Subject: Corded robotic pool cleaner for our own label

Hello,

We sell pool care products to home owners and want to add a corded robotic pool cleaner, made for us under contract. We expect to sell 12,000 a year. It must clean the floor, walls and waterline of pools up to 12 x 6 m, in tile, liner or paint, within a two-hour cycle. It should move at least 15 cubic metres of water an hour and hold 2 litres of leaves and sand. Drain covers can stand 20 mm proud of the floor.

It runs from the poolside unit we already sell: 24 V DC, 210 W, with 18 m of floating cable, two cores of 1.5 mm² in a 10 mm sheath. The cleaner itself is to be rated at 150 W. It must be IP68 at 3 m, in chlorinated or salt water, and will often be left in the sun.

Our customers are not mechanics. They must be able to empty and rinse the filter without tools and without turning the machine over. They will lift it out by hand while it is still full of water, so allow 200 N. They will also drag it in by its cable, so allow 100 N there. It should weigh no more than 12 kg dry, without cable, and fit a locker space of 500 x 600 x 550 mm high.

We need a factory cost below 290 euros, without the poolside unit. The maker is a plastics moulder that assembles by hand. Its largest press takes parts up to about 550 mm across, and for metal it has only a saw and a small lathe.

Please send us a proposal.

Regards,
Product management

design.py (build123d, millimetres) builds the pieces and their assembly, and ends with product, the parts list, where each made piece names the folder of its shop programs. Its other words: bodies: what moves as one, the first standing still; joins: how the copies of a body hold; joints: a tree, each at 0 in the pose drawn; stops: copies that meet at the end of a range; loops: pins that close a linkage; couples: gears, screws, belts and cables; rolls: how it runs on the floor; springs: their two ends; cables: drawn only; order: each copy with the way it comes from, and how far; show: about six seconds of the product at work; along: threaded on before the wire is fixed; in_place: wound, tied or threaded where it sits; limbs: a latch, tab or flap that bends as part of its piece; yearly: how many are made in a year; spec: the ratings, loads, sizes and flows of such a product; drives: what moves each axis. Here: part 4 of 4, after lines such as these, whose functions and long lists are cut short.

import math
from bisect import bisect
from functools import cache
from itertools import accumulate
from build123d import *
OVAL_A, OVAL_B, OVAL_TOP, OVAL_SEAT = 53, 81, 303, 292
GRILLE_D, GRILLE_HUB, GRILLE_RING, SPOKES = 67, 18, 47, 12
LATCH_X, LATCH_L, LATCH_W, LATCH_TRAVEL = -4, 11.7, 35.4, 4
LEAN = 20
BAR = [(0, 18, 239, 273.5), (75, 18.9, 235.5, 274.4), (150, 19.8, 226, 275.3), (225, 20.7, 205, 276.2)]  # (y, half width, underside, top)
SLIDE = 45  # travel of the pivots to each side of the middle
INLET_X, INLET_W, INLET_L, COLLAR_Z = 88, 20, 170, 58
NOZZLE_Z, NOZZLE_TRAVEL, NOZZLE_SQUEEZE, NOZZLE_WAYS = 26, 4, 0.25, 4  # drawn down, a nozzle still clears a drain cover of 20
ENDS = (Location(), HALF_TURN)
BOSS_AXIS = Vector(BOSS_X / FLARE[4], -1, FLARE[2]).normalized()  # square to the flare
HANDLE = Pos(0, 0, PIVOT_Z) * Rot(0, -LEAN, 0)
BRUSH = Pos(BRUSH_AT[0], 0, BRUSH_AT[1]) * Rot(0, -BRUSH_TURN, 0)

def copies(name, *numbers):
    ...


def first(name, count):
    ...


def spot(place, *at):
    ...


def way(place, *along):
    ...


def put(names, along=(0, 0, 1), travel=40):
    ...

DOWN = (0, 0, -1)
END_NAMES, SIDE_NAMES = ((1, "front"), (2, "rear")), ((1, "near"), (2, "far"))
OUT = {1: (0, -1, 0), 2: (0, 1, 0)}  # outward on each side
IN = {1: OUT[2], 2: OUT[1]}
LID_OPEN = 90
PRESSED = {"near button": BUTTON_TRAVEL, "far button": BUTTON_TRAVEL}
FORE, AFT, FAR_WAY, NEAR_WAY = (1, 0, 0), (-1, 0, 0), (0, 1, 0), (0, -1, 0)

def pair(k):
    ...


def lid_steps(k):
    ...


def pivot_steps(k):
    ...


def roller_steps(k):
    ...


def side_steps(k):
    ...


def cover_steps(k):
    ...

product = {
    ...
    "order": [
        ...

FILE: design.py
        {"group": "top", "steps": [
            {"put": ["Shell-1"]}, *lid_steps(1), *lid_steps(2),
            {"group": "handle", "steps": [
                {"put": ["Handle-1"]}, *[put(f"{name}-{k}", IN[k], far) for name, far in (("Float", 100), ("Arm cover", 40)) for k in (1, 2)], *[put(copies("Arm screw", *pair(k)), OUT[k], 35) for k in (1, 2)]]},
            put("@handle", travel=140), *pivot_steps(1), *pivot_steps(2), put(first("Rail screw", 4), DOWN, 25),
            put("Trim float-1", DOWN, 180), put(first("Trim washer", 2), DOWN, 70), put(first("Trim screw", 2), DOWN, 90)]},
        # the cable's coupling is passed in through the shell's hole; the slack is drawn out again as the shell comes down
        put("Cable coupling-1", travel=20), put("Cable clamp-1", travel=20), put(first("Clamp screw", 2), travel=20),
        put("@top", travel=170), put("Cable boss-1", BOSS_AXIS, 20),
        put(first("Shell screw", 4), travel=70),  # with both lids swung open
        put("Outlet-1", travel=80), put(first("Outlet screw", 2), travel=25),
        # upside down from here on: the rollers lie in the chassis' cradles, and the far plate takes their ends before any belt pulls
        *roller_steps(1), *roller_steps(2), *side_steps(2),
        {"group": "rocker", "steps": [{"put": ["Brush rocker-1"]}, put("Brush link-1", OUT[1], 10), put("Link washer-1", IN[1], 8), put("Link screw-1", IN[1], 12)]},
        put("@rocker", OUT[1], 70), put(first("Brush screw", 2), way(BRUSH, -1, 0, 0), 12), put("Eccentric hub-1", OUT[1], 70), put("Track sprocket-1", OUT[1], 60),
        # each belt is looped over its hub's flange while its other end is free, and has 7 of slack until its tension roller is in
        put("Cross pin-1", FORE, 25), {"put": ["Drive belt-2"], "in_place": "wound"},
        put("Drive pulley-1", OUT[1], 70), put("Pulley washer-1", OUT[1], 10), put("Pulley screw-1", OUT[1], 15), {"put": ["Drive belt-1"], "in_place": "wound"},
        put(first("Tension roller", 2), OUT[1], 70), put(first("Tension eccentric", 2), OUT[1], 70),
        *side_steps(1), put(first("Tension screw", 2), OUT[1], 60),  # the belts are tensioned through the near plate, to 70 N a span: about 105 degrees of each eccentric, which is drawn at its slack end
        *cover_steps(1), *cover_steps(2),
    ],
    "show": [
        {"move": {"drive": 720, "pump": 3600, "front flap": 50, "rear flap": 50}, "seconds": 1.8, "steady": True},
        {"move": {"drive": 0, "pump": 7200, "handle": 2 * LEAN}, "seconds": 1.8, "steady": True},
        {"move": {"handle": 0, "front flap": 0, "rear flap": 0, **PRESSED}, "seconds": 0.4},
        {"move": {"near slide": -SLIDE, "front latch": LATCH_TRAVEL}, "seconds": 0.5},
        {"move": {"front lid": LID_OPEN, **dict.fromkeys(PRESSED, 0)}, "seconds": 0.8},
        {"move": {"front filter": 180}, "seconds": 1},
    ],
    "spec": {
        "size": [450, 518, 473], "grams": 10000, "volts": 24, "watts": 150, "ip": 68,
        "flows": [{"of": "water", "bar": 0.1, "in": spot(ENDS[k - 1], INLET_X, INLET_L / 8, NOZZLE_Z + 3), "out": [0, GRILLE_D / 4, OVAL_TOP - 12], "open": {f"{end} flap": 60}} for k, end in END_NAMES],
        "loads": [{"on": "Handle-1", "newtons": 200, "way": way(HANDLE, 0, 0, 1), "at": spot(HANDLE, 0, 0, BAR[0][2])}],  # lifted out of the pool, full of water
    },
}
